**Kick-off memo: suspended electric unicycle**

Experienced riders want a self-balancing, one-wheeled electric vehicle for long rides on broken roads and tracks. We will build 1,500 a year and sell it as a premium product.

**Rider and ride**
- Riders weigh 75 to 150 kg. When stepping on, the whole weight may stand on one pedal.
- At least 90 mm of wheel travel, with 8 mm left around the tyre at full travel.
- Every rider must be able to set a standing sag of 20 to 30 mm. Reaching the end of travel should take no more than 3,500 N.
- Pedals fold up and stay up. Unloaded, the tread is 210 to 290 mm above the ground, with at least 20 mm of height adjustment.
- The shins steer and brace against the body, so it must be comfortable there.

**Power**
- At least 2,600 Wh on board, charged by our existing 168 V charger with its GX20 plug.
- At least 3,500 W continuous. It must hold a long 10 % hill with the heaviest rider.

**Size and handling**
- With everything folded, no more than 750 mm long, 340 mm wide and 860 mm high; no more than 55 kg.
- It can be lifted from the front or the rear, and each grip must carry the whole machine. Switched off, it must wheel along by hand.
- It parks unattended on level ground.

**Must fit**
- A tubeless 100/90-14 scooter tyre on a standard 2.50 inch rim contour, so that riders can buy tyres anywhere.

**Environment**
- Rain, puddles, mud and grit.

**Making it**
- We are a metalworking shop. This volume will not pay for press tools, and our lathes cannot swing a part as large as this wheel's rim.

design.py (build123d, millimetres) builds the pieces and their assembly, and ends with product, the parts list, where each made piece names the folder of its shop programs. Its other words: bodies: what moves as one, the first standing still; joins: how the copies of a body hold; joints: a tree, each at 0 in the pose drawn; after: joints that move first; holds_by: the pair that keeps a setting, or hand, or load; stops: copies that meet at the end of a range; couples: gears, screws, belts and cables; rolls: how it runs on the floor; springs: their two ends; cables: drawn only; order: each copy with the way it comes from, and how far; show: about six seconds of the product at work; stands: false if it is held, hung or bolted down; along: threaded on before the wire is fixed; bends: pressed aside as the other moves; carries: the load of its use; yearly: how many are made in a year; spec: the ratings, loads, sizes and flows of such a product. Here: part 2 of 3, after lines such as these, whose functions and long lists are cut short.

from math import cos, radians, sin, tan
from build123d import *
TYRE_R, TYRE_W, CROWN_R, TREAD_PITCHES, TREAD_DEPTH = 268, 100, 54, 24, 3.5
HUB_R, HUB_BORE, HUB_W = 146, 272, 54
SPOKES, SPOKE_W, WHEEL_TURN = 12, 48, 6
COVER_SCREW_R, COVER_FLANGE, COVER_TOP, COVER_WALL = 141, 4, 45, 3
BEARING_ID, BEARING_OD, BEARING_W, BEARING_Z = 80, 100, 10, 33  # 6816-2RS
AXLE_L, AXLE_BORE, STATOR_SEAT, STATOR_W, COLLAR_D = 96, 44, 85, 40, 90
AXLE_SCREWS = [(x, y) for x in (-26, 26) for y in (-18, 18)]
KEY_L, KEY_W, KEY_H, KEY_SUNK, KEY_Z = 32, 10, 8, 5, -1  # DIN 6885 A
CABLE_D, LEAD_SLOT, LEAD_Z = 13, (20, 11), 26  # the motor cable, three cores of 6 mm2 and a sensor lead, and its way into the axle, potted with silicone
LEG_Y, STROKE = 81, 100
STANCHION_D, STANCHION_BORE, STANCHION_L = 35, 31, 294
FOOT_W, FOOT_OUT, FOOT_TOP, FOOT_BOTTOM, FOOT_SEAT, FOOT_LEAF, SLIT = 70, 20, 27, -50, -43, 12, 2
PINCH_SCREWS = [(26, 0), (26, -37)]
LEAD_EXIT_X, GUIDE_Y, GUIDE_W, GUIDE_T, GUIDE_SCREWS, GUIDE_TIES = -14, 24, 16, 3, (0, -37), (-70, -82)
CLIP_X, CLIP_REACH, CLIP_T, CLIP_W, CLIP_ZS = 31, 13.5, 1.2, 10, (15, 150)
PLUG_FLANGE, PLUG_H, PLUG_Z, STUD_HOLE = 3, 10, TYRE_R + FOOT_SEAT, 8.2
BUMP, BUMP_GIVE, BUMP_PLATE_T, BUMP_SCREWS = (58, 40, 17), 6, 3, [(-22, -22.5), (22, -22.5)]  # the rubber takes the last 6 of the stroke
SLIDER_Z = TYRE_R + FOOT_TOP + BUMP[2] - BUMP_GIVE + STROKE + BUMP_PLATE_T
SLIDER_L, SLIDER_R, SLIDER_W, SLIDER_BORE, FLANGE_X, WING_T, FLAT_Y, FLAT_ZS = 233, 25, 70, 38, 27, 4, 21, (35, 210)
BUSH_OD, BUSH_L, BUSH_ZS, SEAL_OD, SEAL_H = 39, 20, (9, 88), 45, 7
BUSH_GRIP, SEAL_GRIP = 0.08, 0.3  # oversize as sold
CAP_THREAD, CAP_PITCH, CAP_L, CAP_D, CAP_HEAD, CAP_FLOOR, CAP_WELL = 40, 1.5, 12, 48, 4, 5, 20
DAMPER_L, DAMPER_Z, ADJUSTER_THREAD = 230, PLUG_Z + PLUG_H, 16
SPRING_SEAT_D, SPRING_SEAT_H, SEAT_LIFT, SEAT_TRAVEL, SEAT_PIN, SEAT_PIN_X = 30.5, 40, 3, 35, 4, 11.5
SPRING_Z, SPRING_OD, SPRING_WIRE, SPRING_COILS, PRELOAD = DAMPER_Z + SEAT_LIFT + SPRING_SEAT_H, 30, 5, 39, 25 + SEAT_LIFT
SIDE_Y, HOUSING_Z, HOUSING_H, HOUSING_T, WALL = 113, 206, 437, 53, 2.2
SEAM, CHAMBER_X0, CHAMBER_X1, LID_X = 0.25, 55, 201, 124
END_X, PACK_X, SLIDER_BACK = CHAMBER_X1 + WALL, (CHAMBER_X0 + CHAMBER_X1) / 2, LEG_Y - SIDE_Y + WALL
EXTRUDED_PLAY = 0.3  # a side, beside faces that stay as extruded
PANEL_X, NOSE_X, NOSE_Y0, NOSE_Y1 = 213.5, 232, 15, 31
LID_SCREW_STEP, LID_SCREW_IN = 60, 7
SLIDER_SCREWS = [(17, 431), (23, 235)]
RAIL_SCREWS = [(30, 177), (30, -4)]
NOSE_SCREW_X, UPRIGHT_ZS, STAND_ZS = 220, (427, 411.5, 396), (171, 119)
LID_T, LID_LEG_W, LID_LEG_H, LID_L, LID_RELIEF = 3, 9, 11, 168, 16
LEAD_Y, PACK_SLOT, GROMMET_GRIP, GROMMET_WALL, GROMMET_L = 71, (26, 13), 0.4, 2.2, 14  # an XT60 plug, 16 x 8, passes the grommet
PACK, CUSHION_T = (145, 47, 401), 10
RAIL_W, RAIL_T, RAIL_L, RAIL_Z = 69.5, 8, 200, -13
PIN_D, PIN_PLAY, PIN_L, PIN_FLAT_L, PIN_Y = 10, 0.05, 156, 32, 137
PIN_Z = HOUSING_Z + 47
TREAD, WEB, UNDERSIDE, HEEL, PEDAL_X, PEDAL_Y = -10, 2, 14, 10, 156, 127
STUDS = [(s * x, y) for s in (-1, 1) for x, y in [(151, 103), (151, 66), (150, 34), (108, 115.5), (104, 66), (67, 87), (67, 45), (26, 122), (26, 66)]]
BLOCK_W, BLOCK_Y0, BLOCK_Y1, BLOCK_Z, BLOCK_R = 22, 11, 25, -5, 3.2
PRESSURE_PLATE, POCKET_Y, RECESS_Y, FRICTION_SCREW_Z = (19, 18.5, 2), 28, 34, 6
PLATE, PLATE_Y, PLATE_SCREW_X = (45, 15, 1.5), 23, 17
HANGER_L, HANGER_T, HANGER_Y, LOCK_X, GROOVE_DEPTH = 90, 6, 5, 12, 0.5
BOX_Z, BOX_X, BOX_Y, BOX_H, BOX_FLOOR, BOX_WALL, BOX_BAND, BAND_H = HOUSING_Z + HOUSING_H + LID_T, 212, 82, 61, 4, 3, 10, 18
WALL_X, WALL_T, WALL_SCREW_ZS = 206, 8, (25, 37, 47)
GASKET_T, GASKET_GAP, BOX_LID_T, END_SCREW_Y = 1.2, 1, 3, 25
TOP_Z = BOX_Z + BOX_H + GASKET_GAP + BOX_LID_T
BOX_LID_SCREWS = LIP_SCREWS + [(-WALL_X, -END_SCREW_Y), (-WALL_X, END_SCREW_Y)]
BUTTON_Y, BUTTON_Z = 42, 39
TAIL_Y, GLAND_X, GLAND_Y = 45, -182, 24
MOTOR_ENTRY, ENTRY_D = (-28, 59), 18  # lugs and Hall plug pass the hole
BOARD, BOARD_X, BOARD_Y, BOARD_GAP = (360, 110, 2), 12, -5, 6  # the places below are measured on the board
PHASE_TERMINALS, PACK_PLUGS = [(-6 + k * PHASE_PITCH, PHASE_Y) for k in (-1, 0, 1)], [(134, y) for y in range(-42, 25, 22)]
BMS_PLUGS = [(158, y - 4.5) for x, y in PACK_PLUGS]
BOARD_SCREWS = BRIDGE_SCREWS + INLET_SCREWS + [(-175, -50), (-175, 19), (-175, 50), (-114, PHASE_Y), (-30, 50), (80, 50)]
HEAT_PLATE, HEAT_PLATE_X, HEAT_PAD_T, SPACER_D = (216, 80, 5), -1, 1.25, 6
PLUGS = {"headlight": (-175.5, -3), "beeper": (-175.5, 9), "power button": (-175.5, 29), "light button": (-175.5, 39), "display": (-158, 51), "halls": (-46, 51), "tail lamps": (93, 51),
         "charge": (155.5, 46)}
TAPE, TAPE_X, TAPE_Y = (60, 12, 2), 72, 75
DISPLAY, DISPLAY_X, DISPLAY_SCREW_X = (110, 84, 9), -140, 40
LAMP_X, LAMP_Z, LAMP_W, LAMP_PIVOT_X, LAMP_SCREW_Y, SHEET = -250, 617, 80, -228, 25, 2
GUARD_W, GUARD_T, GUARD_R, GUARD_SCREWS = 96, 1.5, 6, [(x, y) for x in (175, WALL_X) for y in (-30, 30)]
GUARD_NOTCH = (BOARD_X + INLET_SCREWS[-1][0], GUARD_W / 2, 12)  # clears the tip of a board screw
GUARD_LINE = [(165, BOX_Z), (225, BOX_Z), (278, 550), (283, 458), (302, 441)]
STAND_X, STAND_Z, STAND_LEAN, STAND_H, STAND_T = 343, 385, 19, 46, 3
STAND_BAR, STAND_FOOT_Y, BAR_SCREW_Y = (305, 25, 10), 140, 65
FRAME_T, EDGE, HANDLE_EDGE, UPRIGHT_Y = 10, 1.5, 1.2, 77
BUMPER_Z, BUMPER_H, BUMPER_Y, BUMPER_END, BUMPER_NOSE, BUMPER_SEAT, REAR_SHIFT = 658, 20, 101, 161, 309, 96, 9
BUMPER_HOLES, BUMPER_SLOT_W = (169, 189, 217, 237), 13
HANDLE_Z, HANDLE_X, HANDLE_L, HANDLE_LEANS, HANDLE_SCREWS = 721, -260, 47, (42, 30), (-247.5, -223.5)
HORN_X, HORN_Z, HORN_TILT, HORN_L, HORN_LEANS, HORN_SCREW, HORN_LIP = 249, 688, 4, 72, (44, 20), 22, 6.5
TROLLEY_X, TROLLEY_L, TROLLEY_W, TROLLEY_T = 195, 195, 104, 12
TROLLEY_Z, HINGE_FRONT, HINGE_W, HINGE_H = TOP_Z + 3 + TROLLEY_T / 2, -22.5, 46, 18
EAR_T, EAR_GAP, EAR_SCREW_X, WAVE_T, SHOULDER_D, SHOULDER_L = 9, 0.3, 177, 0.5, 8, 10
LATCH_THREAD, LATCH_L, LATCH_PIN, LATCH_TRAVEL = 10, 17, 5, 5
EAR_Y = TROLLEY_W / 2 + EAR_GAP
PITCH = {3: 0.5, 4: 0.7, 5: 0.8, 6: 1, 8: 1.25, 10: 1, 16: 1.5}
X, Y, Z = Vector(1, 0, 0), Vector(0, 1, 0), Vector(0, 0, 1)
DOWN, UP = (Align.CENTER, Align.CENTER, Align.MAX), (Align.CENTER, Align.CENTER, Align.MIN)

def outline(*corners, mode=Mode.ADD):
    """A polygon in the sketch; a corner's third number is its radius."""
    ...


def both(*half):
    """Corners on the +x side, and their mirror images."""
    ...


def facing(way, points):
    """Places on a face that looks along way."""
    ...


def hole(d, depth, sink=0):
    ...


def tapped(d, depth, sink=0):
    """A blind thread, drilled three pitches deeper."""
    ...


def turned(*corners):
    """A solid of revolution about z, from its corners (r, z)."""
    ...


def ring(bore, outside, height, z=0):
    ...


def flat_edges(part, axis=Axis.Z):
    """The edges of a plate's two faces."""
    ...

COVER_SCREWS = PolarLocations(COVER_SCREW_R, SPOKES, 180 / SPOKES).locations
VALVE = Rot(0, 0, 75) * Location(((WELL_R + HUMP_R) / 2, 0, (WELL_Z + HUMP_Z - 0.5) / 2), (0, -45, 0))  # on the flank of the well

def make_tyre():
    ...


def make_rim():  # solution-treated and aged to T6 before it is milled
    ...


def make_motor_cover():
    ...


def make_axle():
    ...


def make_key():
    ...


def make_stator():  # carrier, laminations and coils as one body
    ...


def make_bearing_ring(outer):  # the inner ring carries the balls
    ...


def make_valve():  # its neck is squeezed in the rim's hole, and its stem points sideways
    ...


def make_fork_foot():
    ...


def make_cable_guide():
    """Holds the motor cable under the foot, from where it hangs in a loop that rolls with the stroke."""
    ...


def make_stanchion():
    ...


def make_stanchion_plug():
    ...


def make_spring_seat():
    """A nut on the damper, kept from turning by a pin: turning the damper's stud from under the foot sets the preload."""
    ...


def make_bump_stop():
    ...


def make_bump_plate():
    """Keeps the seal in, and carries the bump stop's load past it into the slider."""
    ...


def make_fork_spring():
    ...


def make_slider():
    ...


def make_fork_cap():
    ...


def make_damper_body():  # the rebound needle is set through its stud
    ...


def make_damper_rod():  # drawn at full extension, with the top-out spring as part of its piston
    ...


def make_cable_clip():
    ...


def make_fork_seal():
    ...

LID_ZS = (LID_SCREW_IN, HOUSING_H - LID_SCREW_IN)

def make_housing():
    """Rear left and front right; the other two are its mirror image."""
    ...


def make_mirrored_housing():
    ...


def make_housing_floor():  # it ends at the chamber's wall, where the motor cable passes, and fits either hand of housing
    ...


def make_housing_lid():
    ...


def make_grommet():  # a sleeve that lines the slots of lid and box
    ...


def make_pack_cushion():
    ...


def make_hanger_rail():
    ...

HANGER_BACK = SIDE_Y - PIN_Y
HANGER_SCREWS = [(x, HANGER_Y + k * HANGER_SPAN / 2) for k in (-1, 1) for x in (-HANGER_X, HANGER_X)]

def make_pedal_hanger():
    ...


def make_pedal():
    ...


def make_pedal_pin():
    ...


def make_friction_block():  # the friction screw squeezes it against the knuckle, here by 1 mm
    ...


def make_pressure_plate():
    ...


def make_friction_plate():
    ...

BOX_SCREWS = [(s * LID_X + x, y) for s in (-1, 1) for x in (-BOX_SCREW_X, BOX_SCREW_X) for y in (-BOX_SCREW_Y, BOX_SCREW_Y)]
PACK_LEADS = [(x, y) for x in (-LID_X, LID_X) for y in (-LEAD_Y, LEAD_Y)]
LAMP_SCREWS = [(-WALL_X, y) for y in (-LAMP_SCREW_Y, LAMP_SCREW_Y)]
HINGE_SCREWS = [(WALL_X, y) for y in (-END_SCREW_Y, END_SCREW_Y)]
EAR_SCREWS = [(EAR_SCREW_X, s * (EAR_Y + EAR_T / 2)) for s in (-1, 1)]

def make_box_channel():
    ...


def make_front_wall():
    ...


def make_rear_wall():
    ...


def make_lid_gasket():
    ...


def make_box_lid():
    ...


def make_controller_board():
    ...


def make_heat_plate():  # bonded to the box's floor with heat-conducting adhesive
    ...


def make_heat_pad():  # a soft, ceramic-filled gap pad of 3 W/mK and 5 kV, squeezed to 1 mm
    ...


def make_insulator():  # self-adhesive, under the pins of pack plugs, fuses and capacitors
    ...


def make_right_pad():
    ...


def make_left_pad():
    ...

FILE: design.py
# ---- Red frame
def upright(corners, windows, holes):
    """A chamfered plate, drawn in x and z from the middle of the box's underside."""
    with BuildPart() as plate:
        with BuildSketch(Plane.XZ):
            outline(*corners)
            for window in windows:
                outline(*window, mode=Mode.SUBTRACT)
        extrude(amount=FRAME_T / 2, both=True)
        chamfer(flat_edges(plate, Axis.Y), EDGE)
        for d, points in holes:
            with Locations(*facing(Y, [(x, FRAME_T / 2, z - BOX_Z) for x, z in points])):
                hole(d, FRAME_T)
    return plate.part

def make_front_upright():
    return upright([(-BOX_X, -99, 3), (-BOX_X, 84, 12), (-256, 84, 10), (-279, 55, 12), (-279, -33, 12), (-231, -99, 4)],
                   [[(-231, 63, 4.2), (-252, 63, 4.2), (-265, 47, 5), (-231, 14, 4.2)], [(-231, 11, 4.2), (-263, 11, 4.2), (-263, -28, 6), (-231, -72, 4.2)]],
                   [(5, [(-NOSE_SCREW_X, HOUSING_Z + z) for z in UPRIGHT_ZS]), (5.5, [(x, HANDLE_Z) for x in HANDLE_SCREWS])])


def make_rear_upright():
    top = lambda x: HORN_Z - BOX_Z + HORN_LIP / cos(radians(HORN_TILT)) + (x - HORN_X) * tan(radians(HORN_TILT))
    return upright([(BOX_X, -53, 3), (230, -53, 4), (242, -4, 10), (258, 2, 8), (297, top(297), 3), (BOX_X, top(BOX_X), 4)],
                   [[(224, 23, 4.2), (254, 23, 4.2), (263, 35, 4.2), (224, 35, 4.2)]],
                   [(5, [(NOSE_SCREW_X, HOUSING_Z + z) for z in UPRIGHT_ZS] + [(x + REAR_SHIFT, BUMPER_Z) for x in BUMPER_HOLES[2:]]), (5.5, [(HORN_X, HORN_Z)])])


BUMPER_SLOTS = [(BUMPER_END - 10, BUMPER_HOLES[1]), BUMPER_HOLES[2:]]
BUMPER_CORNER = Plane((-288.5, 87, 0), z_dir=(-28, 41, 0))


def make_bumper():
    with BuildPart() as bumper:
        with BuildSketch():
            half = [(-BUMPER_NOSE, 73, 10), (-268, BUMPER_Y, 14), (-BUMPER_END, BUMPER_Y, 2), (-BUMPER_END, BOX_Y + EXTRUDED_PLAY, 2), (-282, BOX_Y + EXTRUDED_PLAY, 7), (-295, 69, 7)]
            outline(*half, *[(x, -y, r) for x, y, r in reversed(half)])
        extrude(amount=BUMPER_H / 2, both=True)
        chamfer(flat_edges(bumper), EDGE)
        for s in (-1, 1):
            with BuildSketch(Plane.XZ.offset(-s * BUMPER_SEAT)):
                for a, b in BUMPER_SLOTS:
                    with Locations((-(a + b) / 2, 0)):
                        SlotCenterToCenter(b - a, BUMPER_SLOT_W)
            extrude(amount=-s * 10, mode=Mode.SUBTRACT)
            with Locations(*facing(Y * s, [(-x, s * BUMPER_SEAT, 0) for x in BUMPER_HOLES])):
                hole(5.5, BUMPER_SEAT - BOX_Y)
        with Locations(BUMPER_CORNER, Rot(180, 0, 0) * BUMPER_CORNER.location):
            hole(4.2, 5)
    return bumper.part


def handle(section, start, length, leans, screws):
    """A length of profile whose ends lean back; z = 0 is the line of its screws."""
    with BuildPart() as bar:
        extrude(Plane.YZ.offset(start - 20) * section, length + 80, dir=X)
        for x, lean, keep in zip((start, start + length), leans, (Keep.TOP, Keep.BOTTOM)):
            split(bisect_by=Plane((x, 0, 0), z_dir=(cos(radians(lean)), 0, -sin(radians(lean)))), keep=keep)
        chamfer([e for f in bar.faces().filter_by(lambda f: abs(f.normal_at().X) > 0.5) for e in f.edges() if e.center().Z > 10], HANDLE_EDGE)
        for s in (-1, 1):
            with Locations(*facing(Y * s, [(x, s * (UPRIGHT_Y - FRAME_T / 2), 0) for x in screws])):
                hole(5, FRAME_T)
    return bar.part


def handle_section():
    y = UPRIGHT_Y - FRAME_T / 2
    with BuildSketch() as section:
        outline(*both((y, -8, 3.5), (y, 29, 20), (38, 60, 12)))
        outline(*both((y - FRAME_T, -20), (y - FRAME_T, 24.5, 12), (34, 50.5, 6)), mode=Mode.SUBTRACT)
        fillet(section.vertices().group_by(Axis.Y)[0].filter_by_position(Axis.X, -y + 5, y - 5), 3.5)
    return section.sketch


def make_front_handle():
    return handle(handle_section(), HANDLE_X, HANDLE_L, HANDLE_LEANS, HANDLE_SCREWS)


def horn_section():
    y = UPRIGHT_Y - FRAME_T / 2
    top = [(y - FRAME_T, -7), (y, -7), (y, HORN_LIP), (y + 7, HORN_LIP), (y + 7, 42, 7), (65, 42, 12), (30, 20, 15)]
    under = [(32, 11, 20), (69.5, 35.5, 4.5), (69.5, 17, 5), (y - FRAME_T, 11, 5)]
    with BuildSketch() as section:
        outline(*both(*under, *top))
    return section.sketch


def make_horned_handle():
    return handle(horn_section(), -HORN_SCREW, HORN_L, HORN_LEANS, [0])


def make_trolley_handle():
    x, y, t = -TROLLEY_L, TROLLEY_W / 2, TROLLEY_T / 2
    with BuildPart() as trolley:
        with BuildSketch():
            outline((t, -y, 2), (t, y, 2), (x + 20, y, 15), (x, y - 15, 15), (x, 15 - y, 15), (x + 20, -y, 15))
            outline((x + 18, -42, 10), (x + 55, -42, 6), (x + 55, 42, 6), (x + 18, 42, 10), mode=Mode.SUBTRACT)
            outline((x + 67, -42, 6), (x + 67, 42, 6), (x + 112, 42, 6), mode=Mode.SUBTRACT)
            outline((x + 79, -42, 6), (x + 124, 42, 6), (x + 169, -42, 6), mode=Mode.SUBTRACT)
            outline((x + 136, 42, 6), (x + 181, 42, 6), (x + 181, -42, 6), mode=Mode.SUBTRACT)
        extrude(amount=t, both=True)
        chamfer(flat_edges(trolley), EDGE)
        with BuildSketch(Plane.XZ):  # rounded to swing past the hinge's back
            Rectangle(t, t, align=Align.MIN)
            Circle(t, mode=Mode.SUBTRACT)
        extrude(amount=y, both=True, mode=Mode.SUBTRACT)
        with Locations(*facing(Y, [(0, y, 0)]), *facing(-Y, [(0, -y, 0)])):
            tapped(6, 14)
        for way, depth in ((X, t), (Z, 2 * t)):  # the latch drops in, folded and raised
            with Locations(*facing(way, [way * t])):
                hole(LATCH_PIN + 0.1, depth)
    return trolley.part


def make_trolley_hinge():
    t, y = TROLLEY_T / 2, EAR_Y
    with BuildPart() as hinge:
        with BuildSketch(Plane.XY.offset(TOP_Z - TROLLEY_Z)):
            with Locations((HINGE_FRONT, 0)):
                Rectangle(HINGE_W, 2 * (y + EAR_T), align=(Align.MIN, Align.CENTER))
            with Locations((t, 0)):
                Rectangle(HINGE_W, 2 * y, align=(Align.MAX, Align.CENTER), mode=Mode.SUBTRACT)
            with Locations(*[(x - TROLLEY_X, y) for x, y in HINGE_SCREWS]):
                Circle(2.25, mode=Mode.SUBTRACT)
        extrude(amount=HINGE_H)
        with Locations(*facing(Y, [(0, y + EAR_T, 0)])):
            hole(SHOULDER_D + 0.1, 2 * (y + EAR_T))
        with Locations(*facing(X, [(HINGE_FRONT + HINGE_W, 0, 0)])):
            hole(LATCH_THREAD, HINGE_W)
        with Locations(*facing(-Z, [(x - TROLLEY_X, y, TOP_Z - TROLLEY_Z) for x, y in EAR_SCREWS])):
            tapped(4, 9)
    return hinge.part


# ---- Bent sheet
def channel(width, t, web, ear, reach):
    """A U with its web's outer face on z = 0, bent down about x; ear: its outline in x and z."""
    with BuildPart() as part:
        with BuildSketch(Plane.YZ):
            outline(*both((width / 2, 0, 2 * t), (width / 2, -reach), (width / 2 - t, -reach), (width / 2 - t, -t, t)))
        extrude(amount=web, both=True)
        with BuildSketch(Plane.XZ):
            outline(*ear)
        extrude(amount=width, both=True, mode=Mode.INTERSECT)
    return part.part


LAMP_DROP = BOX_Z - LAMP_Z
LAMP_EAR = [(-10, 0), (32, 0), (32, -10), (10, -LAMP_DROP - 9, 6), (-10, -LAMP_DROP - 9, 6)]


def make_lamp_bracket():
    with BuildPart() as bracket:
        add(channel(LAMP_W + 2 * SHEET, SHEET, 40, LAMP_EAR, 40))
        with Locations(*[(x - LAMP_PIVOT_X, y, 0) for x, y in LAMP_SCREWS]):
            hole(4.5, SHEET)
        with Locations(*facing(Y, [(0, LAMP_W, -LAMP_DROP)])):
            hole(5.5, 2 * LAMP_W)
    return bracket.part


STAND = Location((STAND_X, 0, STAND_Z), (0, 90 + STAND_LEAN, 0))
on_stand = lambda x, z: (lambda p: (round(p.X, 1), round(p.Z, 1)))((STAND.inverse() * Pos(x, 0, z)).position)
STAND_HOLES = [on_stand(NOSE_SCREW_X, HOUSING_Z + z) for z in STAND_ZS]
STAND_EAR = [(0, 0), (STAND_H, 0), (STAND_H, -12), (STAND_H - 4, -13), (*on_stand(BOX_X, 313), 3), (*on_stand(BOX_X, STAND_Z), 3), (0, -2 * STAND_T - 1)]


def make_stand():
    with BuildPart() as stand:
        add(channel(2 * (SIDE_Y - NOSE_Y1), STAND_T, 130, STAND_EAR, 160))
        with Locations((STAND_H / 2, -BAR_SCREW_Y, 0), (STAND_H / 2, BAR_SCREW_Y, 0)):
            hole(5.5, STAND_T)
        with Locations(*facing(Y, [(x, SIDE_Y, z) for x, z in STAND_HOLES])):
            hole(5.5, 2 * SIDE_Y)
    return stand.part


def make_stand_bar():
    """Sets the feet wider apart than the stand's web; all its holes are threaded."""
    with BuildPart() as bar:
        with BuildSketch():
            SlotOverall(*STAND_BAR[:2], rotation=90)
        extrude(amount=STAND_BAR[2])
        chamfer(flat_edges(bar), 0.5)
        with Locations(*[(0, y, STAND_BAR[2]) for y in (-STAND_FOOT_Y, -BAR_SCREW_Y, BAR_SCREW_Y, STAND_FOOT_Y)]):
            hole(5, STAND_BAR[2])
    return bar.part

def make_mudguard():
    with BuildPart() as guard:
        with BuildSketch(Plane.XZ):
            with BuildLine():
                line = FilletPolyline(*[(x, z - BOX_Z - GUARD_T / 2) for x, z in GUARD_LINE], radius=2.5 * GUARD_T)
            trace(line, line_width=GUARD_T)
        extrude(amount=GUARD_W / 2, both=True)
        fillet(guard.edges().filter_by(lambda e: abs(e.length - GUARD_T) < 0.01).sort_by(Axis.Z)[:2], GUARD_R)
        with Locations(*GUARD_SCREWS):
            hole(4.5, GUARD_T)
        with Locations(GUARD_NOTCH[:2]):
            hole(GUARD_NOTCH[2], GUARD_T)
    return guard.part


# ---- Bought parts
def socket_screw(d, length, head, key):
    """head: its corners (r, z) above the work."""
    with BuildPart() as screw:
        add(turned((0, -length), (d / 2 - 0.4, -length), (d / 2, 0.4 - length), (d / 2, 0), *head, (0, head[-1][1])))
        with BuildSketch(Plane.XY.offset(head[-1][1])):
            RegularPolygon(key / 2, 6, major_radius=False)
        extrude(amount=-0.55 * key, mode=Mode.SUBTRACT)
    return screw.part


def make_cap_screw(d, length):
    r, key = {3: (2.75, 2.5), 4: (3.5, 3), 5: (4.25, 4), 6: (5, 5), 8: (6.5, 6)}[d]
    return socket_screw(d, length, [(r, 0), (r, 0.9 * d), (r - 0.08 * d, d)], key)


def make_button_screw(d, length):
    r, key = {3: (2.85, 2), 4: (3.8, 2.5)}[d]
    return socket_screw(d, length, [(r, 0), (r, 0.1 * d), (0.8 * r, 0.35 * d), (0.42 * d, 0.55 * d)], key)


def make_set_screw(d, length):
    return socket_screw(d, length, [(d / 2 - 0.3, 0)], d / 2)


def make_countersunk_screw():
    with BuildPart() as screw:
        add(turned((0, -10), (1.6, -10), (2, -9.6), (2, -2), (4, 0), (0, 0)))
        with PolarLocations(0, 2, angular_range=180):
            Box(4.4, 1, 1.4, align=DOWN, mode=Mode.SUBTRACT)
    return screw.part


def make_nut(d, flats, height):
    with BuildPart() as nut:
        with BuildSketch():
            RegularPolygon(flats / 2, 6, major_radius=False)
            Circle(d / 2, mode=Mode.SUBTRACT)
        extrude(amount=height)
    return nut.part


def make_pivot_screw():  # its shoulder is tightened against the handle, and turns in the hinge
    r = SHOULDER_D / 2 - 0.01
    return socket_screw(6, 11, [(r, 0), (r, SHOULDER_L), (6.5, SHOULDER_L), (6.5, SHOULDER_L + 5), (6, SHOULDER_L + 5.5)], 4)


def make_wave_washer():  # 1.6 high when free, 0.7 under the pivot screw's head; drawn flat
    return ring(8.4, 16, WAVE_T)


def make_latch_body():
    with BuildPart() as body:
        Cylinder(LATCH_THREAD / 2, LATCH_L, align=DOWN)
        with BuildSketch():
            RegularPolygon(6.5, 6, major_radius=False)
        extrude(amount=6)
        Cylinder(LATCH_PIN / 2 + 0.03, 2 * LATCH_L, mode=Mode.SUBTRACT)
    return body.part


def make_latch_pin():
    r, tip = LATCH_PIN / 2, -LATCH_L - LATCH_TRAVEL
    return turned((0, tip), (r - 0.4, tip), (r, tip + 0.4), (r, 6), (6.5, 6), (6.5, 13, 6), (10.5, 18, 2), (10.5, 26, 4), (0, 26))


def make_lamp_bolt():
    with BuildPart() as bolt:
        with BuildSketch():
            RegularPolygon(4, 6, major_radius=False)
        extrude(amount=3.5)
        Cylinder(2.5, 12, align=DOWN)
    return bolt.part


def make_button_body():
    return turned((0, -30), (8.5, -30), (8.5, -16), (9.5, -16), (9.5, 0), (11, 0), (11, 0.6), (9, 2), (7.35, 2), (7.35, -3.1), (0, -3.1))


def make_button():
    return turned((0, -0.5), (7.25, -0.5), (7.25, 2.3, 0.5), (0, 2.3))


def make_tail_lamp():
    return turned((0, -25), (8, -25), (8, -14), (9.5, -14), (9.5, 0), (11, 0), (11, 5, 4), (0, 5))


def make_charge_socket():  # with its cap on
    return turned((0, -20), (8, -20), (8, -14), (10, -14), (10, 0), (12, 0), (12, 13, 2), (0, 13))


def make_gland():
    return turned((4, -8), (8, -8), (8, 0), (10.9, 0), (10.9, 3.5), (7.6, 3.5), (7.6, 5.5), (10.6, 5.5), (10.6, 19), (7.6, 25), (4, 25))


def make_beeper():
    return turned((0, -22), (7, -22), (7, -12), (8, -12), (8, 0), (9.5, 0), (9.5, 3, 1), (4, 3), (4, 1), (0, 1))

def make_motor_grommet():  # slit, so that it goes round the finished cable
    bore, neck, flange = CABLE_D / 2 - 0.5, ENTRY_D / 2, ENTRY_D / 2 + 2
    return turned((bore, -2), (neck, -2), (neck + 1.2, 0), (neck, 0), (neck, BOX_FLOOR), (flange, BOX_FLOOR), (flange, BOX_FLOOR + 2, 1), (bore, BOX_FLOOR + 2))


def make_rubber_foot():
    return turned((2.65, 0), (12.5, 0), (11.5, 30, 5), (5.5, 30), (5.5, 5.6), (2.65, 5.6))


LENSES, LAMP_RIVETS = [(-15.5, 0), (15.5, 0)], [(-35, 0), (35, 0), (0, -12.5), (0, 12.5)]


def make_headlight():
    with BuildPart() as lamp:
        with BuildSketch():
            RectangleRounded(LAMP_W, 35, 11)
        extrude(amount=-36)
        with BuildSketch(Plane.XY.offset(-4)):
            with GridLocations(5.5, 0, 11, 1):
                Rectangle(2, 42)
        extrude(amount=-30)
        with Locations(*LENSES):
            Cylinder(14.5, 1.5, align=UP)
            Cylinder(11.5, 6, mode=Mode.SUBTRACT)
        with Locations(*LAMP_RIVETS):
            Cylinder(2.2, 1, align=UP)
        with Locations(*[p for s in (-1, 1) for p in facing(X * s, [(s * LAMP_W / 2, 0, LAMP_X - LAMP_PIVOT_X)])]):
            hole(5, 12)
    return lamp.part


def make_lens():
    return turned((0, -3), (11.5, -3), (11.5, 0), (7, 3, 10), (0, 3.8))


def make_display():
    with BuildPart() as display:
        with BuildSketch():
            RectangleRounded(*DISPLAY[:2], 6)
        extrude(amount=DISPLAY[2])
        chamfer(display.faces().sort_by(Axis.Z)[-1].edges(), 1.5)
        with Locations((0, 0, DISPLAY[2])):
            Box(84, 60, 1, align=DOWN, mode=Mode.SUBTRACT)
        with Locations(*facing(-Z, [(-DISPLAY_SCREW_X, 0, 0), (DISPLAY_SCREW_X, 0, 0)])):
            hole(3, 6)
    return display.part


if __name__ == "__main__":
    SIDES = [Rot(), Rot(0, 0, 180)]  # left, right
    AXLE = Location((0, 0, TYRE_R), (90, 0, 0))
    WHEEL, STATOR = AXLE * Rot(0, 0, WHEEL_TURN), AXLE * Rot(0, 180, 0)
    FACES = [Rot(), Rot(180, 0, 0)]
    LEGS = [s * Pos(0, -LEG_Y, 0) for s in SIDES]
    MOUTHS = [p * Pos(0, 0, SLIDER_Z) for p in LEGS]
    GUIDE = LEGS[1] * Location(Plane((-FOOT_W / 2 - GUIDE_T, GUIDE_Y, TYRE_R), x_dir=-Y, z_dir=-X))
    CLIPS = [MOUTHS[1] * Pos(CLIP_X, SLIDER_BACK + WING_T, z) for z in CLIP_ZS]
    PANELS = [s * Pos(0, -SIDE_Y, HOUSING_Z) for s in SIDES]
    LIDS, PACKS = [[p * Pos(s * x, HOUSING_T / 2, 0) for s in (1, -1) for p in PANELS] for x in (LID_X, PACK_X)]
    PEDALS = [s * Location((0, -PIN_Y, PIN_Z), (90, 0, 0)) for s in SIDES]
    BOX, TROLLEY = Pos(0, 0, BOX_Z), Pos(TROLLEY_X, 0, TROLLEY_Z)
    FLOOR = BOX * Pos(BOARD_X, BOARD_Y, BOX_FLOOR)
    LATCH = TROLLEY * Location((HINGE_FRONT + HINGE_W, 0, 0), (0, 90, 0))
    LAMP = Location(Plane((LAMP_X, 0, LAMP_Z), x_dir=-Y, z_dir=-X))
    BUTTONS = facing(-X, [(-WALL_X - WALL_T / 2, y, BOX_Z + BUTTON_Z) for y in (-BUTTON_Y, BUTTON_Y)])
    SOCKET, *TAILS = facing(X, [(WALL_X + WALL_T / 2, y, BOX_Z + BUTTON_Z) for y in (0, -TAIL_Y, TAIL_Y)])
    BEEPER = Location((GLAND_X, 0, BOX_Z), (180, 0, 0))
    BEHIND_WALL = Pos(0, 0, -WALL_T - 3)
    HORN = Location((HORN_X, 0, HORN_Z), (0, -HORN_TILT, 0))
    STAND_FEET = [STAND * Pos(STAND_H / 2, y, STAND_BAR[2]) for y in (-STAND_FOOT_Y, STAND_FOOT_Y)]

    def on_sides(y, points, way=1):
        """Places (x, z) at y from the middle, looking outward: the left ones, then the right ones."""
        return [p for s in (-1, 1) for p in facing(Y * s * way, [(x, s * y, z) for x, z in points])]

    def on_panels(points):
        return on_sides(SIDE_Y, [(x, HOUSING_Z + z) for x, z in both(*points)])

    def lid_screws(z, ks, inner=False):
        return [p * q for p in LIDS for q in facing(Y if inner else -Y, [(k * LID_SCREW_STEP, HOUSING_T / 2 * (1 if inner else -1), z) for k in ks])]

    def each(places, part):
        return [p * part for p in places]

    FRAME_SCREWS = on_sides(UPRIGHT_Y + FRAME_T / 2, [(x, HANDLE_Z) for x in HANDLE_SCREWS] + [(HORN_X, HORN_Z)])
    BUMPER_SCREWS = on_sides(BUMPER_SEAT, [(x, BUMPER_Z) for x in [-b for b in BUMPER_HOLES[:2]] + [b + REAR_SHIFT for b in BUMPER_HOLES]])
    LAMP_BOLTS = on_sides(LAMP_W / 2 + SHEET, [(LAMP_PIVOT_X, LAMP_Z)])
    STAND_BOLTS = [(NOSE_SCREW_X, HOUSING_Z + z) for z in STAND_ZS]
    WASHER = Pos(0, 0, 1)
    countersunk = make_countersunk_screw()

    assembly = Compound(children=[
        STATOR * make_axle(),  # Axle-1
        STATOR * Plane.ZX.location * Pos(KEY_Z, 0, STATOR_SEAT / 2 - KEY_SUNK) * make_key(),  # Key-1
        STATOR * make_stator(),  # Stator-1
        WHEEL * ring(258, HUB_BORE - 0.1, HUB_W - 9, 4.5 - HUB_W / 2),  # Rotor-1
        WHEEL * make_rim(),  # Rim-1
        WHEEL * make_tyre(),  # Tyre-1
        WHEEL * VALVE * make_valve(),  # Valve-1
        *each([WHEEL * f for f in FACES], make_motor_cover()),  # Motor cover
        *each([WHEEL * f * Pos(0, 0, BEARING_Z) for f in FACES], make_bearing_ring(True)),  # Bearing outer ring
        *each([AXLE * f * Pos(0, 0, BEARING_Z) for f in FACES], make_bearing_ring(False)),  # Bearing inner ring
        *each([WHEEL * f * Pos(0, 0, HUB_W / 2 + COVER_FLANGE) * p for f in FACES for p in COVER_SCREWS], make_cap_screw(4, 12)),  # Cover screw
        *each([p * Pos(0, 0, TYRE_R) for p in LEGS], make_fork_foot()),  # Fork foot
        *each(on_sides(AXLE_L / 2 + FOOT_LEAF, [(x, TYRE_R + z) for x, z in AXLE_SCREWS]), make_cap_screw(8, 30)),  # Axle screw
        *each([p * q for p in LEGS for q in facing(-Y, [(x, 8 - FOOT_OUT, TYRE_R + z) for x, z in PINCH_SCREWS])], make_cap_screw(6, 30)),  # Pinch screw
        GUIDE * make_cable_guide(),  # Cable guide-1
        *each([GUIDE * Pos(0, y, 0) for y in GUIDE_SCREWS], countersunk),  # Guide screw
        *each([p * Pos(0, 0, PLUG_Z) for p in LEGS], make_stanchion_plug()),  # Stanchion plug
        *each([p * Pos(SEAT_PIN_X, 0, PLUG_Z) for p in LEGS], Cylinder(SEAT_PIN / 2, PLUG_H + SPRING_SEAT_H, align=UP)),  # Seat pin
        *each([p * Pos(0, 0, PLUG_Z + PLUG_FLANGE) for p in LEGS], make_stanchion()),  # Stanchion
        *each([p * Pos(0, 0, TYRE_R + FOOT_TOP) for p in LEGS], make_bump_stop()),  # Bump stop
        *each([p * Pos(0, 0, DAMPER_Z) for p in LEGS], make_damper_body()),  # Damper body
        *each([p * Pos(0, 0, DAMPER_Z) for p in LEGS], make_damper_rod()),  # Damper rod
        *each([p * Location((0, 0, PLUG_Z), (180, 0, 0)) for p in LEGS], make_nut(8, 13, 9.2)),  # Damper nut
        *each([p * Pos(0, 0, DAMPER_Z + SEAT_LIFT) for p in LEGS], make_spring_seat()),  # Spring seat
        *each([p * Pos(0, 0, SPRING_Z) for p in LEGS], make_fork_spring()),  # Fork spring
        *each(MOUTHS, make_slider()),  # Slider
        *each([p * Pos(0, 0, z) for z in BUSH_ZS for p in MOUTHS], ring(STANCHION_D + 0.04, BUSH_OD + BUSH_GRIP, BUSH_L)),  # Fork bush
        *each(MOUTHS, make_fork_seal()),  # Fork seal
        *each(MOUTHS, make_bump_plate()),  # Bump plate
        *each([p * q for p in MOUTHS for q in facing(-Z, [(x, y, -BUMP_PLATE_T) for x, y in BUMP_SCREWS])], countersunk),  # Bump plate screw
        *each([p * Pos(0, 0, SLIDER_L) for p in MOUTHS], make_fork_cap()),  # Fork cap
        *each([p * Pos(0, 0, SLIDER_L - CAP_L + CAP_FLOOR) for p in MOUTHS], make_nut(8, 13, 9.2)),  # Rod nut
        *each(CLIPS, make_cable_clip()),  # Cable clip
        *each([p * Location((0, 2 * CLIP_T, 0), (-90, 0, 0)) for p in CLIPS], make_cap_screw(4, 6)),  # Clip screw
        *each(PANELS, make_housing()),  # Housing
        *each(PANELS, make_mirrored_housing()),  # Mirrored housing
        *each([p * over for p, over in zip(LIDS, 2 * [Rot(180, 0, 0)] + 2 * [Rot(0, 180, 0)])], make_housing_floor()),  # Housing floor
        *each([p * Pos(0, 0, HOUSING_H) for p in LIDS], make_housing_lid()),  # Housing lid
        *each([p * Pos(0, 0, z) for z in (LID_LEG_H, HOUSING_H - LID_LEG_H - CUSHION_T) for p in PACKS], make_pack_cushion()),  # Pack cushion
        *each([p * Pos(0, 0, HOUSING_H / 2) for p in PACKS], Box(*PACK)),  # Battery pack
        *each(lid_screws(LID_ZS[0], (-1, 0, 1)) + lid_screws(LID_ZS[0], (-1, 1), inner=True), countersunk),  # Floor screw
        *each(lid_screws(LID_ZS[1], (-1, 0, 1)) + lid_screws(LID_ZS[1], (-1, 1), inner=True), countersunk),  # Lid screw
        *each(on_panels(SLIDER_SCREWS), countersunk),  # Slider screw
        *each([p * Pos(0, WALL, RAIL_Z) for p in PANELS], make_hanger_rail()),  # Hanger rail
        *each(on_panels(RAIL_SCREWS), countersunk),  # Rail screw
        *each(PEDALS, make_pedal_hanger()),  # Pedal hanger
        *each([p * Pos(x, y, HANGER_BACK + HANGER_T) for p in PEDALS for x, y in HANGER_SCREWS], make_cap_screw(6, 16)),  # Hanger screw
        *each(PEDALS, make_pedal()),  # Pedal
        *each([p * Pos(x, y, WEB) for p in PEDALS for x, y in STUDS], make_set_screw(4, 16)),  # Stud
        *each([p * Rot(0, 90, 0) for p in PEDALS], make_pedal_pin()),  # Pedal pin
        *each([p * q for p in PEDALS for q in facing(-Y, [(x, 1 - PIN_D / 2 - 8, 0) for x in (-LOCK_X, LOCK_X)])], make_set_screw(5, 8)),  # Locking screw
        *each([p * Pos(0, (BLOCK_Y0 + BLOCK_Y1) / 2, BLOCK_Z) for p in PEDALS], make_friction_block()),  # Friction block
        *each([p * Location((0, BLOCK_Y1, BLOCK_Z + PRESSURE_PLATE[1] / 2), (-90, 0, 0)) for p in PEDALS], make_pressure_plate()),  # Pressure plate
        *each([p * Location((0, BLOCK_Y1 + PRESSURE_PLATE[2] + 8, FRICTION_SCREW_Z), (-90, 0, 0)) for p in PEDALS], make_set_screw(5, 8)),  # Friction screw
        *each([p * Pos(0, PLATE_Y, UNDERSIDE) for p in PEDALS], make_friction_plate()),  # Friction plate
        *each([p * Pos(x, PLATE_Y, UNDERSIDE + PLATE[2]) for p in PEDALS for x in (-PLATE_SCREW_X, PLATE_SCREW_X)], make_button_screw(3, 8)),  # Plate screw
        BOX * make_box_channel(),  # Box channel-1
        BOX * Pos(-WALL_X, 0, 0) * make_front_wall(),  # Front wall-1
        BOX * Pos(WALL_X, 0, 0) * make_rear_wall(),  # Rear wall-1
        *each(on_sides(BOX_Y, [(x, BOX_Z + z) for x in (-WALL_X, WALL_X) for z in WALL_SCREW_ZS]), countersunk),  # Wall screw
        *each([BOX * Pos(x, y, BOX_FLOOR) for x, y in BOX_SCREWS], make_cap_screw(5, 16)),  # Box screw

        *each([BOX * Pos(x, y, -GROMMET_L / 2) for x, y in PACK_LEADS], make_grommet()),  # Grommet
        BOX * Pos(*MOTOR_ENTRY) * make_motor_grommet(),  # Motor grommet-1
        Location((GLAND_X, GLAND_Y, BOX_Z), (180, 0, 0)) * make_gland(),  # Gland-1
        BEEPER * make_beeper(),  # Beeper-1
        BEEPER * Pos(0, 0, -BOX_FLOOR - 3) * make_nut(16, 19, 3),  # Beeper nut-1
        FLOOR * make_heat_plate(),  # Heat plate-1
        FLOOR * Pos(0, 0, HEAT_PLATE[2]) * make_heat_pad(),  # Heat pad-1
        FLOOR * make_insulator(),  # Insulator-1
        *each([FLOOR * Pos(x, y, 0) for x, y in BOARD_SCREWS], ring(3.2, SPACER_D, BOARD_GAP)),  # Spacer
        FLOOR * Pos(0, 0, BOARD_GAP) * make_controller_board(),  # Controller board-1
        *each([FLOOR * Pos(x, y, BOARD_GAP + BOARD[2]) for x, y in BOARD_SCREWS], make_cap_screw(3, 12)),  # Board screw
        *each(BUTTONS, make_button_body()),  # Button body
        *each(BUTTONS, make_button()),  # Button
        *each([p * BEHIND_WALL for p in BUTTONS], make_nut(19, 22, 3)),  # Button nut
        *each(TAILS, make_tail_lamp()),  # Tail lamp
        *each([p * BEHIND_WALL for p in TAILS], make_nut(19, 22, 3)),  # Tail lamp nut
        SOCKET * make_charge_socket(),  # Charge socket-1
        SOCKET * BEHIND_WALL * make_nut(20, 23, 3),  # Socket nut-1
        BOX * Pos(0, 0, BOX_H) * make_lid_gasket(),  # Lid gasket-1
        Pos(0, 0, TOP_Z) * make_box_lid(),  # Box lid-1
        *each([Pos(x, y, TOP_Z) for x, y in BOX_LID_SCREWS], countersunk),  # Box lid screw
        Pos(DISPLAY_X, 0, TOP_Z) * make_display(),  # Display-1
        Pos(DISPLAY_X, 0, TOP_Z + DISPLAY[2] - 0.5) * Box(84, 60, 1),  # Display screen-1
        *each(facing(-Z, [(DISPLAY_X + x, 0, TOP_Z - BOX_LID_T) for x in (-DISPLAY_SCREW_X, DISPLAY_SCREW_X)]), make_button_screw(3, 8)),  # Display screw
        *each([Pos(x, y, TOP_Z) for y in (-TAPE_Y, TAPE_Y) for x in (-TAPE_X, TAPE_X)], Box(*TAPE, align=UP)),  # Pad tape
        BOX * make_left_pad(),  # Left pad-1
        BOX * make_right_pad(),  # Right pad-1
        *each([Pos(0, y, BOX_Z) for y in (-UPRIGHT_Y, UPRIGHT_Y)], make_front_upright()),  # Front upright
        *each([Pos(0, y, BOX_Z) for y in (-UPRIGHT_Y, UPRIGHT_Y)], make_rear_upright()),  # Rear upright
        *each(on_sides(SIDE_Y - NOSE_Y1 + WALL, [(x, HOUSING_Z + z) for x in (-NOSE_SCREW_X, NOSE_SCREW_X) for z in UPRIGHT_ZS]), make_cap_screw(5, 12)),  # Upright screw
        Pos(0, 0, HANDLE_Z) * make_front_handle(),  # Front handle-1
        HORN * make_horned_handle(),  # Horned handle-1
        *each([p * WASHER for p in FRAME_SCREWS], make_cap_screw(5, 20)),  # Handle screw
        *each([Pos(0, 0, BUMPER_Z), Location((REAR_SHIFT, 0, BUMPER_Z), (0, 0, 180))], make_bumper()),  # Bumper
        *each([p * WASHER for p in BUMPER_SCREWS], make_cap_screw(5, 25)),  # Bumper screw

        *each(FRAME_SCREWS + BUMPER_SCREWS + LAMP_BOLTS, ring(5.3, 10, 1)),  # Washer
        TROLLEY * make_trolley_hinge(),  # Trolley hinge-1
        *each([Pos(x, y, TOP_Z + HINGE_H) for x, y in HINGE_SCREWS], make_cap_screw(4, 30)),  # Hinge screw
        *each(facing(-Z, [(x, y, TOP_Z - BOX_LID_T) for x, y in EAR_SCREWS]), make_button_screw(4, 10)),  # Ear screw
        TROLLEY * make_trolley_handle(),  # Trolley handle-1
        *each(on_sides(EAR_Y + EAR_T, [(TROLLEY_X, TROLLEY_Z)]), make_wave_washer()),  # Wave washer
        *each(on_sides(TROLLEY_W / 2, [(TROLLEY_X, TROLLEY_Z)]), make_pivot_screw()),  # Pivot screw
        LATCH * make_latch_body(),  # Latch body-1
        LATCH * make_latch_pin(),  # Latch pin-1
        Pos(TROLLEY_X - TROLLEY_L + 9, 0, TOP_Z) * Rot(180, 0, 0) * Cone(4.2, 5, 3, align=DOWN),  # Trolley rest-1
        Pos(LAMP_PIVOT_X, 0, BOX_Z) * make_lamp_bracket(),  # Lamp bracket-1
        *each(facing(-Z, [(x, y, BOX_Z - SHEET) for x, y in LAMP_SCREWS]), make_button_screw(4, 12)),  # Bracket screw
        LAMP * make_headlight(),  # Headlight-1
        *each([LAMP * Pos(x, y, 0) for x, y in LENSES], make_lens()),  # Headlight lens
        *each([p * WASHER for p in LAMP_BOLTS], make_lamp_bolt()),  # Lamp bolt
        BOX * make_mudguard(),  # Mudguard-1
        *each(facing(-Z, [(x, y, BOX_Z - GUARD_T) for x, y in GUARD_SCREWS[2:]]), make_button_screw(4, 12)),  # Mudguard screw
        *each(facing(-Z, [(x, y, BOX_Z - GUARD_T) for x, y in GUARD_SCREWS[:2]]), make_button_screw(4, 6)),  # Short mudguard screw
        STAND * make_stand(),  # Stand-1
        STAND * Pos(STAND_H / 2, 0, 0) * make_stand_bar(),  # Stand bar-1
        *each([STAND * Location((STAND_H / 2, y, -STAND_T), (180, 0, 0)) for y in (-BAR_SCREW_Y, BAR_SCREW_Y)], make_cap_screw(5, 12)),  # Bar screw
        *each(on_sides(SIDE_Y - NOSE_Y1 + WALL, STAND_BOLTS), make_cap_screw(5, 14)),  # Stand screw
        *each(STAND_FEET, make_rubber_foot()),  # Rubber foot
        *each([p * Pos(0, 0, 5.6) for p in STAND_FEET], make_cap_screw(5, 16)),  # Foot screw
        *each(on_sides(SIDE_Y - NOSE_Y1 - STAND_T, STAND_BOLTS, -1), make_nut(5, 8, 6.2)),  # Lock nut
    ])


def n(piece, first, last=None):
    """Names of a run of copies."""
    return [f"{piece}-{k}" for k in range(first, (last or first) + 1)]


def side(piece, count, k):
    """The copies on the left (k = 0) or right side, which has count of them."""
    return n(piece, k * count + 1, (k + 1) * count)


def put(copies, way=None, travel=40):
    return {"put": [copies] if isinstance(copies, str) else copies} | ({"from": way, "travel": travel} if way else {})


def group(name, steps, way, travel):
    return [{"group": name, "steps": steps}, put("@" + name, way, travel)]


def copies_in(steps):
    return [c for step in steps for c in step.get("put") or copies_in(step["steps"]) if c[0] != "@"]


def made(material, finish, *names):
    return {name: {"folder": name.lower().replace(" ", "_"), "material": material, "finish": finish} for name in names}


def bought(what, finish, *names, **more):
    return {name: {"bought": what, "finish": finish, **more} for name in names}


def thread(d, z0, z1, male=True, pitch=None):
    return {"male": male, "d": d, "pitch": pitch or PITCH[d], "from": [0, 0, z0], "to": [0, 0, z1]}


def leg_steps(k):
    i = k + 1
    slider = [put(f"Slider-{i}"), put(f"Fork bush-{i + 2}", -Z, 120), put(f"Fork bush-{i}", -Z), put(f"Fork seal-{i}", -Z), put(f"Bump plate-{i}", -Z), put(side("Bump plate screw", 2, k), -Z)]
    damper = [put([f"Damper body-{i}", f"Damper rod-{i}"]), put(f"Spring seat-{i}", -Z, 75)]
    leg = [put(f"Stanchion plug-{i}"), put(f"Seat pin-{i}", Z), *group(f"damper {i}", damper, Z, 50), put(f"Damper nut-{i}", -Z), put(f"Stanchion-{i}", Z, 420), put(f"Bump stop-{i}", Z, 360),
           *group(f"slider {i}", slider, Z, 250), put(f"Fork spring-{i}", Z, 410), put(f"Fork cap-{i}", Z), put(f"Rod nut-{i}", Z)]
    return [put(f"Fork foot-{i}", OUT[k]), put(side("Axle screw", 4, k), OUT[k], 80), *group(f"leg {i}", leg, Z, 80), put(side("Pinch screw", 2, k), OUT[k], 50)]


def housing_steps(c):
    i, out = c + 1, OUT[c % 2]
    screws = lambda name: [put(side(name, 3, c), out), put(n(name, 13 + 2 * c, 14 + 2 * c), -out)]
    steps = [put(HOUSINGS[c]), put(f"Housing floor-{i}", -Z), *screws("Floor screw"), put(f"Pack cushion-{i}", Z, 440), put(f"Battery pack-{i}", Z, 440),
             put(f"Pack cushion-{i + 4}", Z), put(f"Housing lid-{i}", Z), *screws("Lid screw")]
    return group(f"housing {i}", steps, out, 80)


def pedal_steps(k):
    i, out = k + 1, OUT[k]
    pedal = [put(f"Pedal-{i}"), put(side("Stud", len(STUDS), k), -out)]
    return [put(f"Pedal hanger-{i}", out), put(side("Hanger screw", 4, k), out), *group(f"pedal {i}", pedal, out, 50), put(f"Pedal pin-{i}", X, 200), put(side("Locking screw", 2, k), -Z),
            put(f"Pressure plate-{i}", out), put(f"Friction block-{i}", out), put(f"Friction plate-{i}", out), put(side("Plate screw", 2, k), out), put(f"Friction screw-{i}", Z, 15)]


def from_sides(piece, count, sign=1, travel=40):
    return [put(side(piece, count, k), OUT[k] * sign, travel) for k in (0, 1)]


def wires(d, colours, pads, *path):
    """A bundle along points (x, y, z) to its pads on the board; points marked "axle" lie on the unsprung side."""
    top, cores = BOX_Z + BOX_FLOOR + BOARD_GAP + BOARD[2], []
    for k, (colour, pad) in enumerate(zip(colours.split(), pads)):
        shift = X.rotate(Axis.Z, 45 + 360 * k / len(pads)) * d * (0.4 + 0.08 * len(pads))
        spots = [Vector(p[:3]) + shift for p in path] + [Vector(BOARD_X + pad[0], BOARD_Y + pad[1], top + z) for z in (26, 2)]
        ways = [(b - a).normalized() for a, b in zip(spots[:1] + spots, spots[1:] + spots[-1:])]
        bodies = [p[3] if p[3:] else "body" for p in path] + ["body", "body"]
        cores.append({"d": d, "finish": colour + " rubber", "through": [[body, [round(v, 1) for v in p], [round(v, 2) for v in way]] for body, p, way in zip(bodies, spots, ways)]})
    return cores


def pins(plug, count=2, step=(0, 2.5)):
    return [(plug[0] + (k - (count - 1) / 2) * step[0], plug[1] + (k - (count - 1) / 2) * step[1]) for k in range(count)]


PACK_TOP, WIRE_Z, PANEL_Z = HOUSING_Z + (HOUSING_H + PACK[2]) / 2, BOX_Z + 42, BOX_Z + BUTTON_Z
CLIP_AT = (-CLIP_X - CLIP_REACH, SIDE_Y - WALL - WING_T - CLIP_T - CABLE_D / 2)
MOTOR_CABLE = [  # out of the axle, down the right foot, round the loop, and up the slider behind the housings' inner faces
    *[(x, y, TYRE_R + z, "axle") for x, y, z in [(0, 22, 54), (0, LEAD_Z, 42), (0, LEAD_Z, 20), (0, 38, 4), (3, 54, -10), (-LEAD_EXIT_X, 55, FOOT_BOTTOM),
                                                 *[(28, LEG_Y - GUIDE_Y, z) for z in GUIDE_TIES], (-8, 78, -122), (*CLIP_AT, -82)]],
    *[(*CLIP_AT, SLIDER_Z + z + dz) for z in CLIP_ZS for dz in (-15, 15)], (-40, 76, BOX_Z - 40), *[(*MOTOR_ENTRY, BOX_Z + z) for z in (-12, 0, 20)], (MOTOR_ENTRY[0], 35, WIRE_Z + 4)]
CABLES = [  # without their sleeves, ties, lugs and plugs
    *wires(5, "yellow green blue grey", [*PHASE_TERMINALS, PLUGS["halls"]], *MOTOR_CABLE),
    *[w for (x, y), k in zip(PACK_LEADS, (1, 2, 0, 3))
      for w in wires(3.5, "black red grey", [*pins(PACK_PLUGS[k], step=(0, 7.2)), BMS_PLUGS[k]], *[(x, y, z) for z in (PACK_TOP, BOX_Z, BOX_Z + 20)], (x + 12, 0.9 * y, WIRE_Z), (148, 0.85 * y, WIRE_Z + 4))],
    *wires(2, "red black", pins(PLUGS["headlight"]), (LAMP_X + 36, GLAND_Y, LAMP_Z), (GLAND_X - 18, GLAND_Y, BOX_Z - 38), (GLAND_X, GLAND_Y, BOX_Z - 32), (GLAND_X, GLAND_Y, BOX_Z), (GLAND_X, GLAND_Y, BOX_Z + 20)),
    *[w for name, y in (("power button", -BUTTON_Y), ("light button", BUTTON_Y)) for w in wires(1.5, "white black", pins(PLUGS[name]), (26 - WALL_X, y, PANEL_Z), (38 - WALL_X, y, PANEL_Z))],
    *[w for y in (-TAIL_Y, TAIL_Y) for w in wires(1.5, "red black", pins(PLUGS["tail lamps"], step=(2.5, 0)), (WALL_X - 21, y, PANEL_Z), (WALL_X - 33, y, PANEL_Z))],
    *wires(2.5, "red black", pins(PLUGS["charge"], step=(5, 0)), (WALL_X - 16, 0, PANEL_Z), (WALL_X - 30, 0, PANEL_Z)),
    *wires(1.5, "red black", pins(PLUGS["beeper"]), (GLAND_X, 0, BOX_Z + 22), (GLAND_X, 0, BOX_Z + 28), (GLAND_X + 18, -2, BOX_Z + 30)),
    *wires(1.2, "red black white green", pins(PLUGS["display"], 4, (2.5, 0)), (DISPLAY_X, 0, TOP_Z), (DISPLAY_X, 0, TOP_Z - 12)),
]
OUT = [-Y, Y]
HOUSINGS = ["Housing-1", "Housing-2", "Mirrored housing-1", "Mirrored housing-2"]
RED, BLACK, STEEL, DARK = "#b3202f anodised aluminium", "#2b2b31 anodised aluminium", "stainless steel", "blackened steel"
MOTOR = "frameless outrunner hub motor 272 x 40, 168 V, 4000 W, 1980 rpm, with Hall sensors and thermistor"
BEARING, DAMPER = "sealed ball bearing 6816-2RS, 80 x 100 x 10", "oil damper cartridge 18 x 230, stroke 110, body threaded M16 x 1.5 over 75, with top-out spring and adjustable rebound"
CROSS_SCREW = dict(material="stainless steel 304", grams=1.2, threads=[thread(4, -2, -10)])
PUSH_BUTTON, LAMP_UNIT = "sealed stainless push switch, 19 mm, momentary, 5 A", "LED headlight 12 V 20 W, two lenses, finned"
DISPLAY_UNIT, PLUNGER = "LCD display and wireless module 12 V 1 W", "index plunger M10x1, pin 5, travel 5, no rest position"
WHEEL_COPIES = ["Rim-1", "Rotor-1", "Tyre-1", "Valve-1", *n("Motor cover", 1, 2), *n("Bearing outer ring", 1, 2), *n("Cover screw", 1, 2 * SPOKES)]
TWOS = lambda *pieces: [c for p in pieces for c in n(p, 1, 2)]
AXLE_COPIES = ["Axle-1", "Key-1", "Stator-1", "Cable guide-1", *n("Axle screw", 1, 8), *n("Pinch screw", 1, 4),
               *TWOS("Bearing inner ring", "Fork foot", "Stanchion plug", "Seat pin", "Stanchion", "Bump stop", "Fork spring", "Guide screw")]
PEDAL_COPIES = [[*[f"{piece}-{k + 1}" for piece in ("Pedal", "Friction block", "Pressure plate", "Friction screw", "Friction plate")], *side("Stud", len(STUDS), k), *side("Plate screw", 2, k)]
                for k in (0, 1)]
HANDS = ((1, -1, "left"), (2, 1, "right"))
TROLLEY_COPIES = ["Trolley handle-1", *TWOS("Pivot screw", "Wave washer")]
MOVING = {"wheel": WHEEL_COPIES, "left pedal": PEDAL_COPIES[0], "right pedal": PEDAL_COPIES[1], "trolley": TROLLEY_COPIES, "latch": ["Latch pin-1"],
          "power button": ["Button-1"], "light button": ["Button-2"],
          **{f"{hand} adjuster": [f"Damper body-{i}", f"Damper nut-{i}"] for i, s, hand in HANDS}, **{f"{hand} preload": [f"Spring seat-{i}"] for i, s, hand in HANDS}}
ORDER = [
    put("Rim-1"), put("Valve-1", (Rot(90, 0, WHEEL_TURN) * VALVE * Pos(0, 0, -1)).position - (Rot(90, 0, WHEEL_TURN) * VALVE).position, 30),
    {"put": ["Tyre-1"], "in_place": "opened"},  # levered over the flange and seated by its air
    put(["Rotor-1", "Stator-1"], Y, 80), *group("axle", [put("Axle-1"), put("Key-1", Z)], -Y, 100),
    *[step for k in (0, 1) for step in [*group(f"cover {k + 1}", [put(f"Motor cover-{k + 1}"), put([f"Bearing outer ring-{k + 1}", f"Bearing inner ring-{k + 1}"], -OUT[k])], OUT[k], 40),
                                        put(side("Cover screw", SPOKES, k), OUT[k])]],
    *leg_steps(0), *leg_steps(1), put("Cable guide-1", X), put(TWOS("Guide screw"), X), put(TWOS("Cable clip"), -X), put(TWOS("Clip screw"), -Y, 10),
    *[step for c in range(4) for step in housing_steps(c)], *from_sides("Slider screw", 4),
    put(TWOS("Hanger rail"), -Z, 210), *from_sides("Rail screw", 4), put(n("Grommet", 1, 4), Z),
    *group("box", [put("Box channel-1"), put("Front wall-1", -X), put("Rear wall-1", X), *from_sides("Wall screw", 6), put("Motor grommet-1", Z), put(["Gland-1", "Beeper-1"], -Z),
                   put("Beeper nut-1", Z, 70), put("Lamp bracket-1", -Z), put(TWOS("Bracket screw"), -Z), put("Mudguard-1", -Z), put(TWOS("Mudguard screw", "Short mudguard screw"), -Z),
                   put(["Heat plate-1", "Insulator-1"], Z, 70), put("Heat pad-1", Z, 70), put(n("Spacer", 1, len(BOARD_SCREWS)), Z, 70), put("Controller board-1", Z, 70),
                   put(n("Board screw", 1, len(BOARD_SCREWS)), Z, 70),
                   put([*TWOS("Button body", "Button")], -X), put([*TWOS("Tail lamp"), "Charge socket-1"], X), put(TWOS("Button nut"), X, 25), put([*TWOS("Tail lamp nut"), "Socket nut-1"], -X, 25)], Z, 220),
    put(n("Box screw", 1, 8), Z, 70), put("Lid gasket-1", Z),
    *group("lid", [put("Box lid-1"), put(["Display-1", "Display screen-1"], Z), put(TWOS("Display screw"), -Z), put("Trolley rest-1", Z),
                   *group("trolley", [put("Trolley hinge-1"), put("Trolley handle-1", -X), *from_sides("Wave washer", 1), *from_sides("Pivot screw", 1)], Z, 40), put(TWOS("Ear screw"), -Z)], Z, 40),
    put(n("Box lid screw", 1, len(BOX_LID_SCREWS)) + TWOS("Hinge screw"), Z),
    put(["Headlight-1", *TWOS("Headlight lens")], -X), put("Washer-19", -Y, 10), put("Washer-20", Y, 10), *from_sides("Lamp bolt", 1, travel=14),
    put(TWOS("Front upright"), -X), put(TWOS("Rear upright"), X), *from_sides("Upright screw", 6), put(["Front handle-1", "Horned handle-1"], Z), put("Bumper-1", -X, 140), put("Bumper-2", X, 140),
    put(["Latch body-1", "Latch pin-1"], X, 25),

    *[put(n("Washer", 1 + 3 * k, 3 + 3 * k) + n("Washer", 7 + 6 * k, 12 + 6 * k), OUT[k]) for k in (0, 1)], *from_sides("Handle screw", 3), *from_sides("Bumper screw", 6),
    *group("stand", [put("Stand-1"), put("Stand bar-1", STAND.z_axis.direction), put(TWOS("Bar screw"), -STAND.z_axis.direction),
                     put(TWOS("Rubber foot"), STAND.z_axis.direction), put(TWOS("Foot screw"), STAND.z_axis.direction)], X, 40),
    *from_sides("Stand screw", 2), *from_sides("Lock nut", 2, -1, 12), put(n("Pad tape", 1, 4), Z), put(["Left pad-1", "Right pad-1"], Z, 90), *pedal_steps(0), *pedal_steps(1),
]
SPRUNG = [c for c in copies_in(ORDER) if not any(c in body for body in (AXLE_COPIES, *MOVING.values()))]
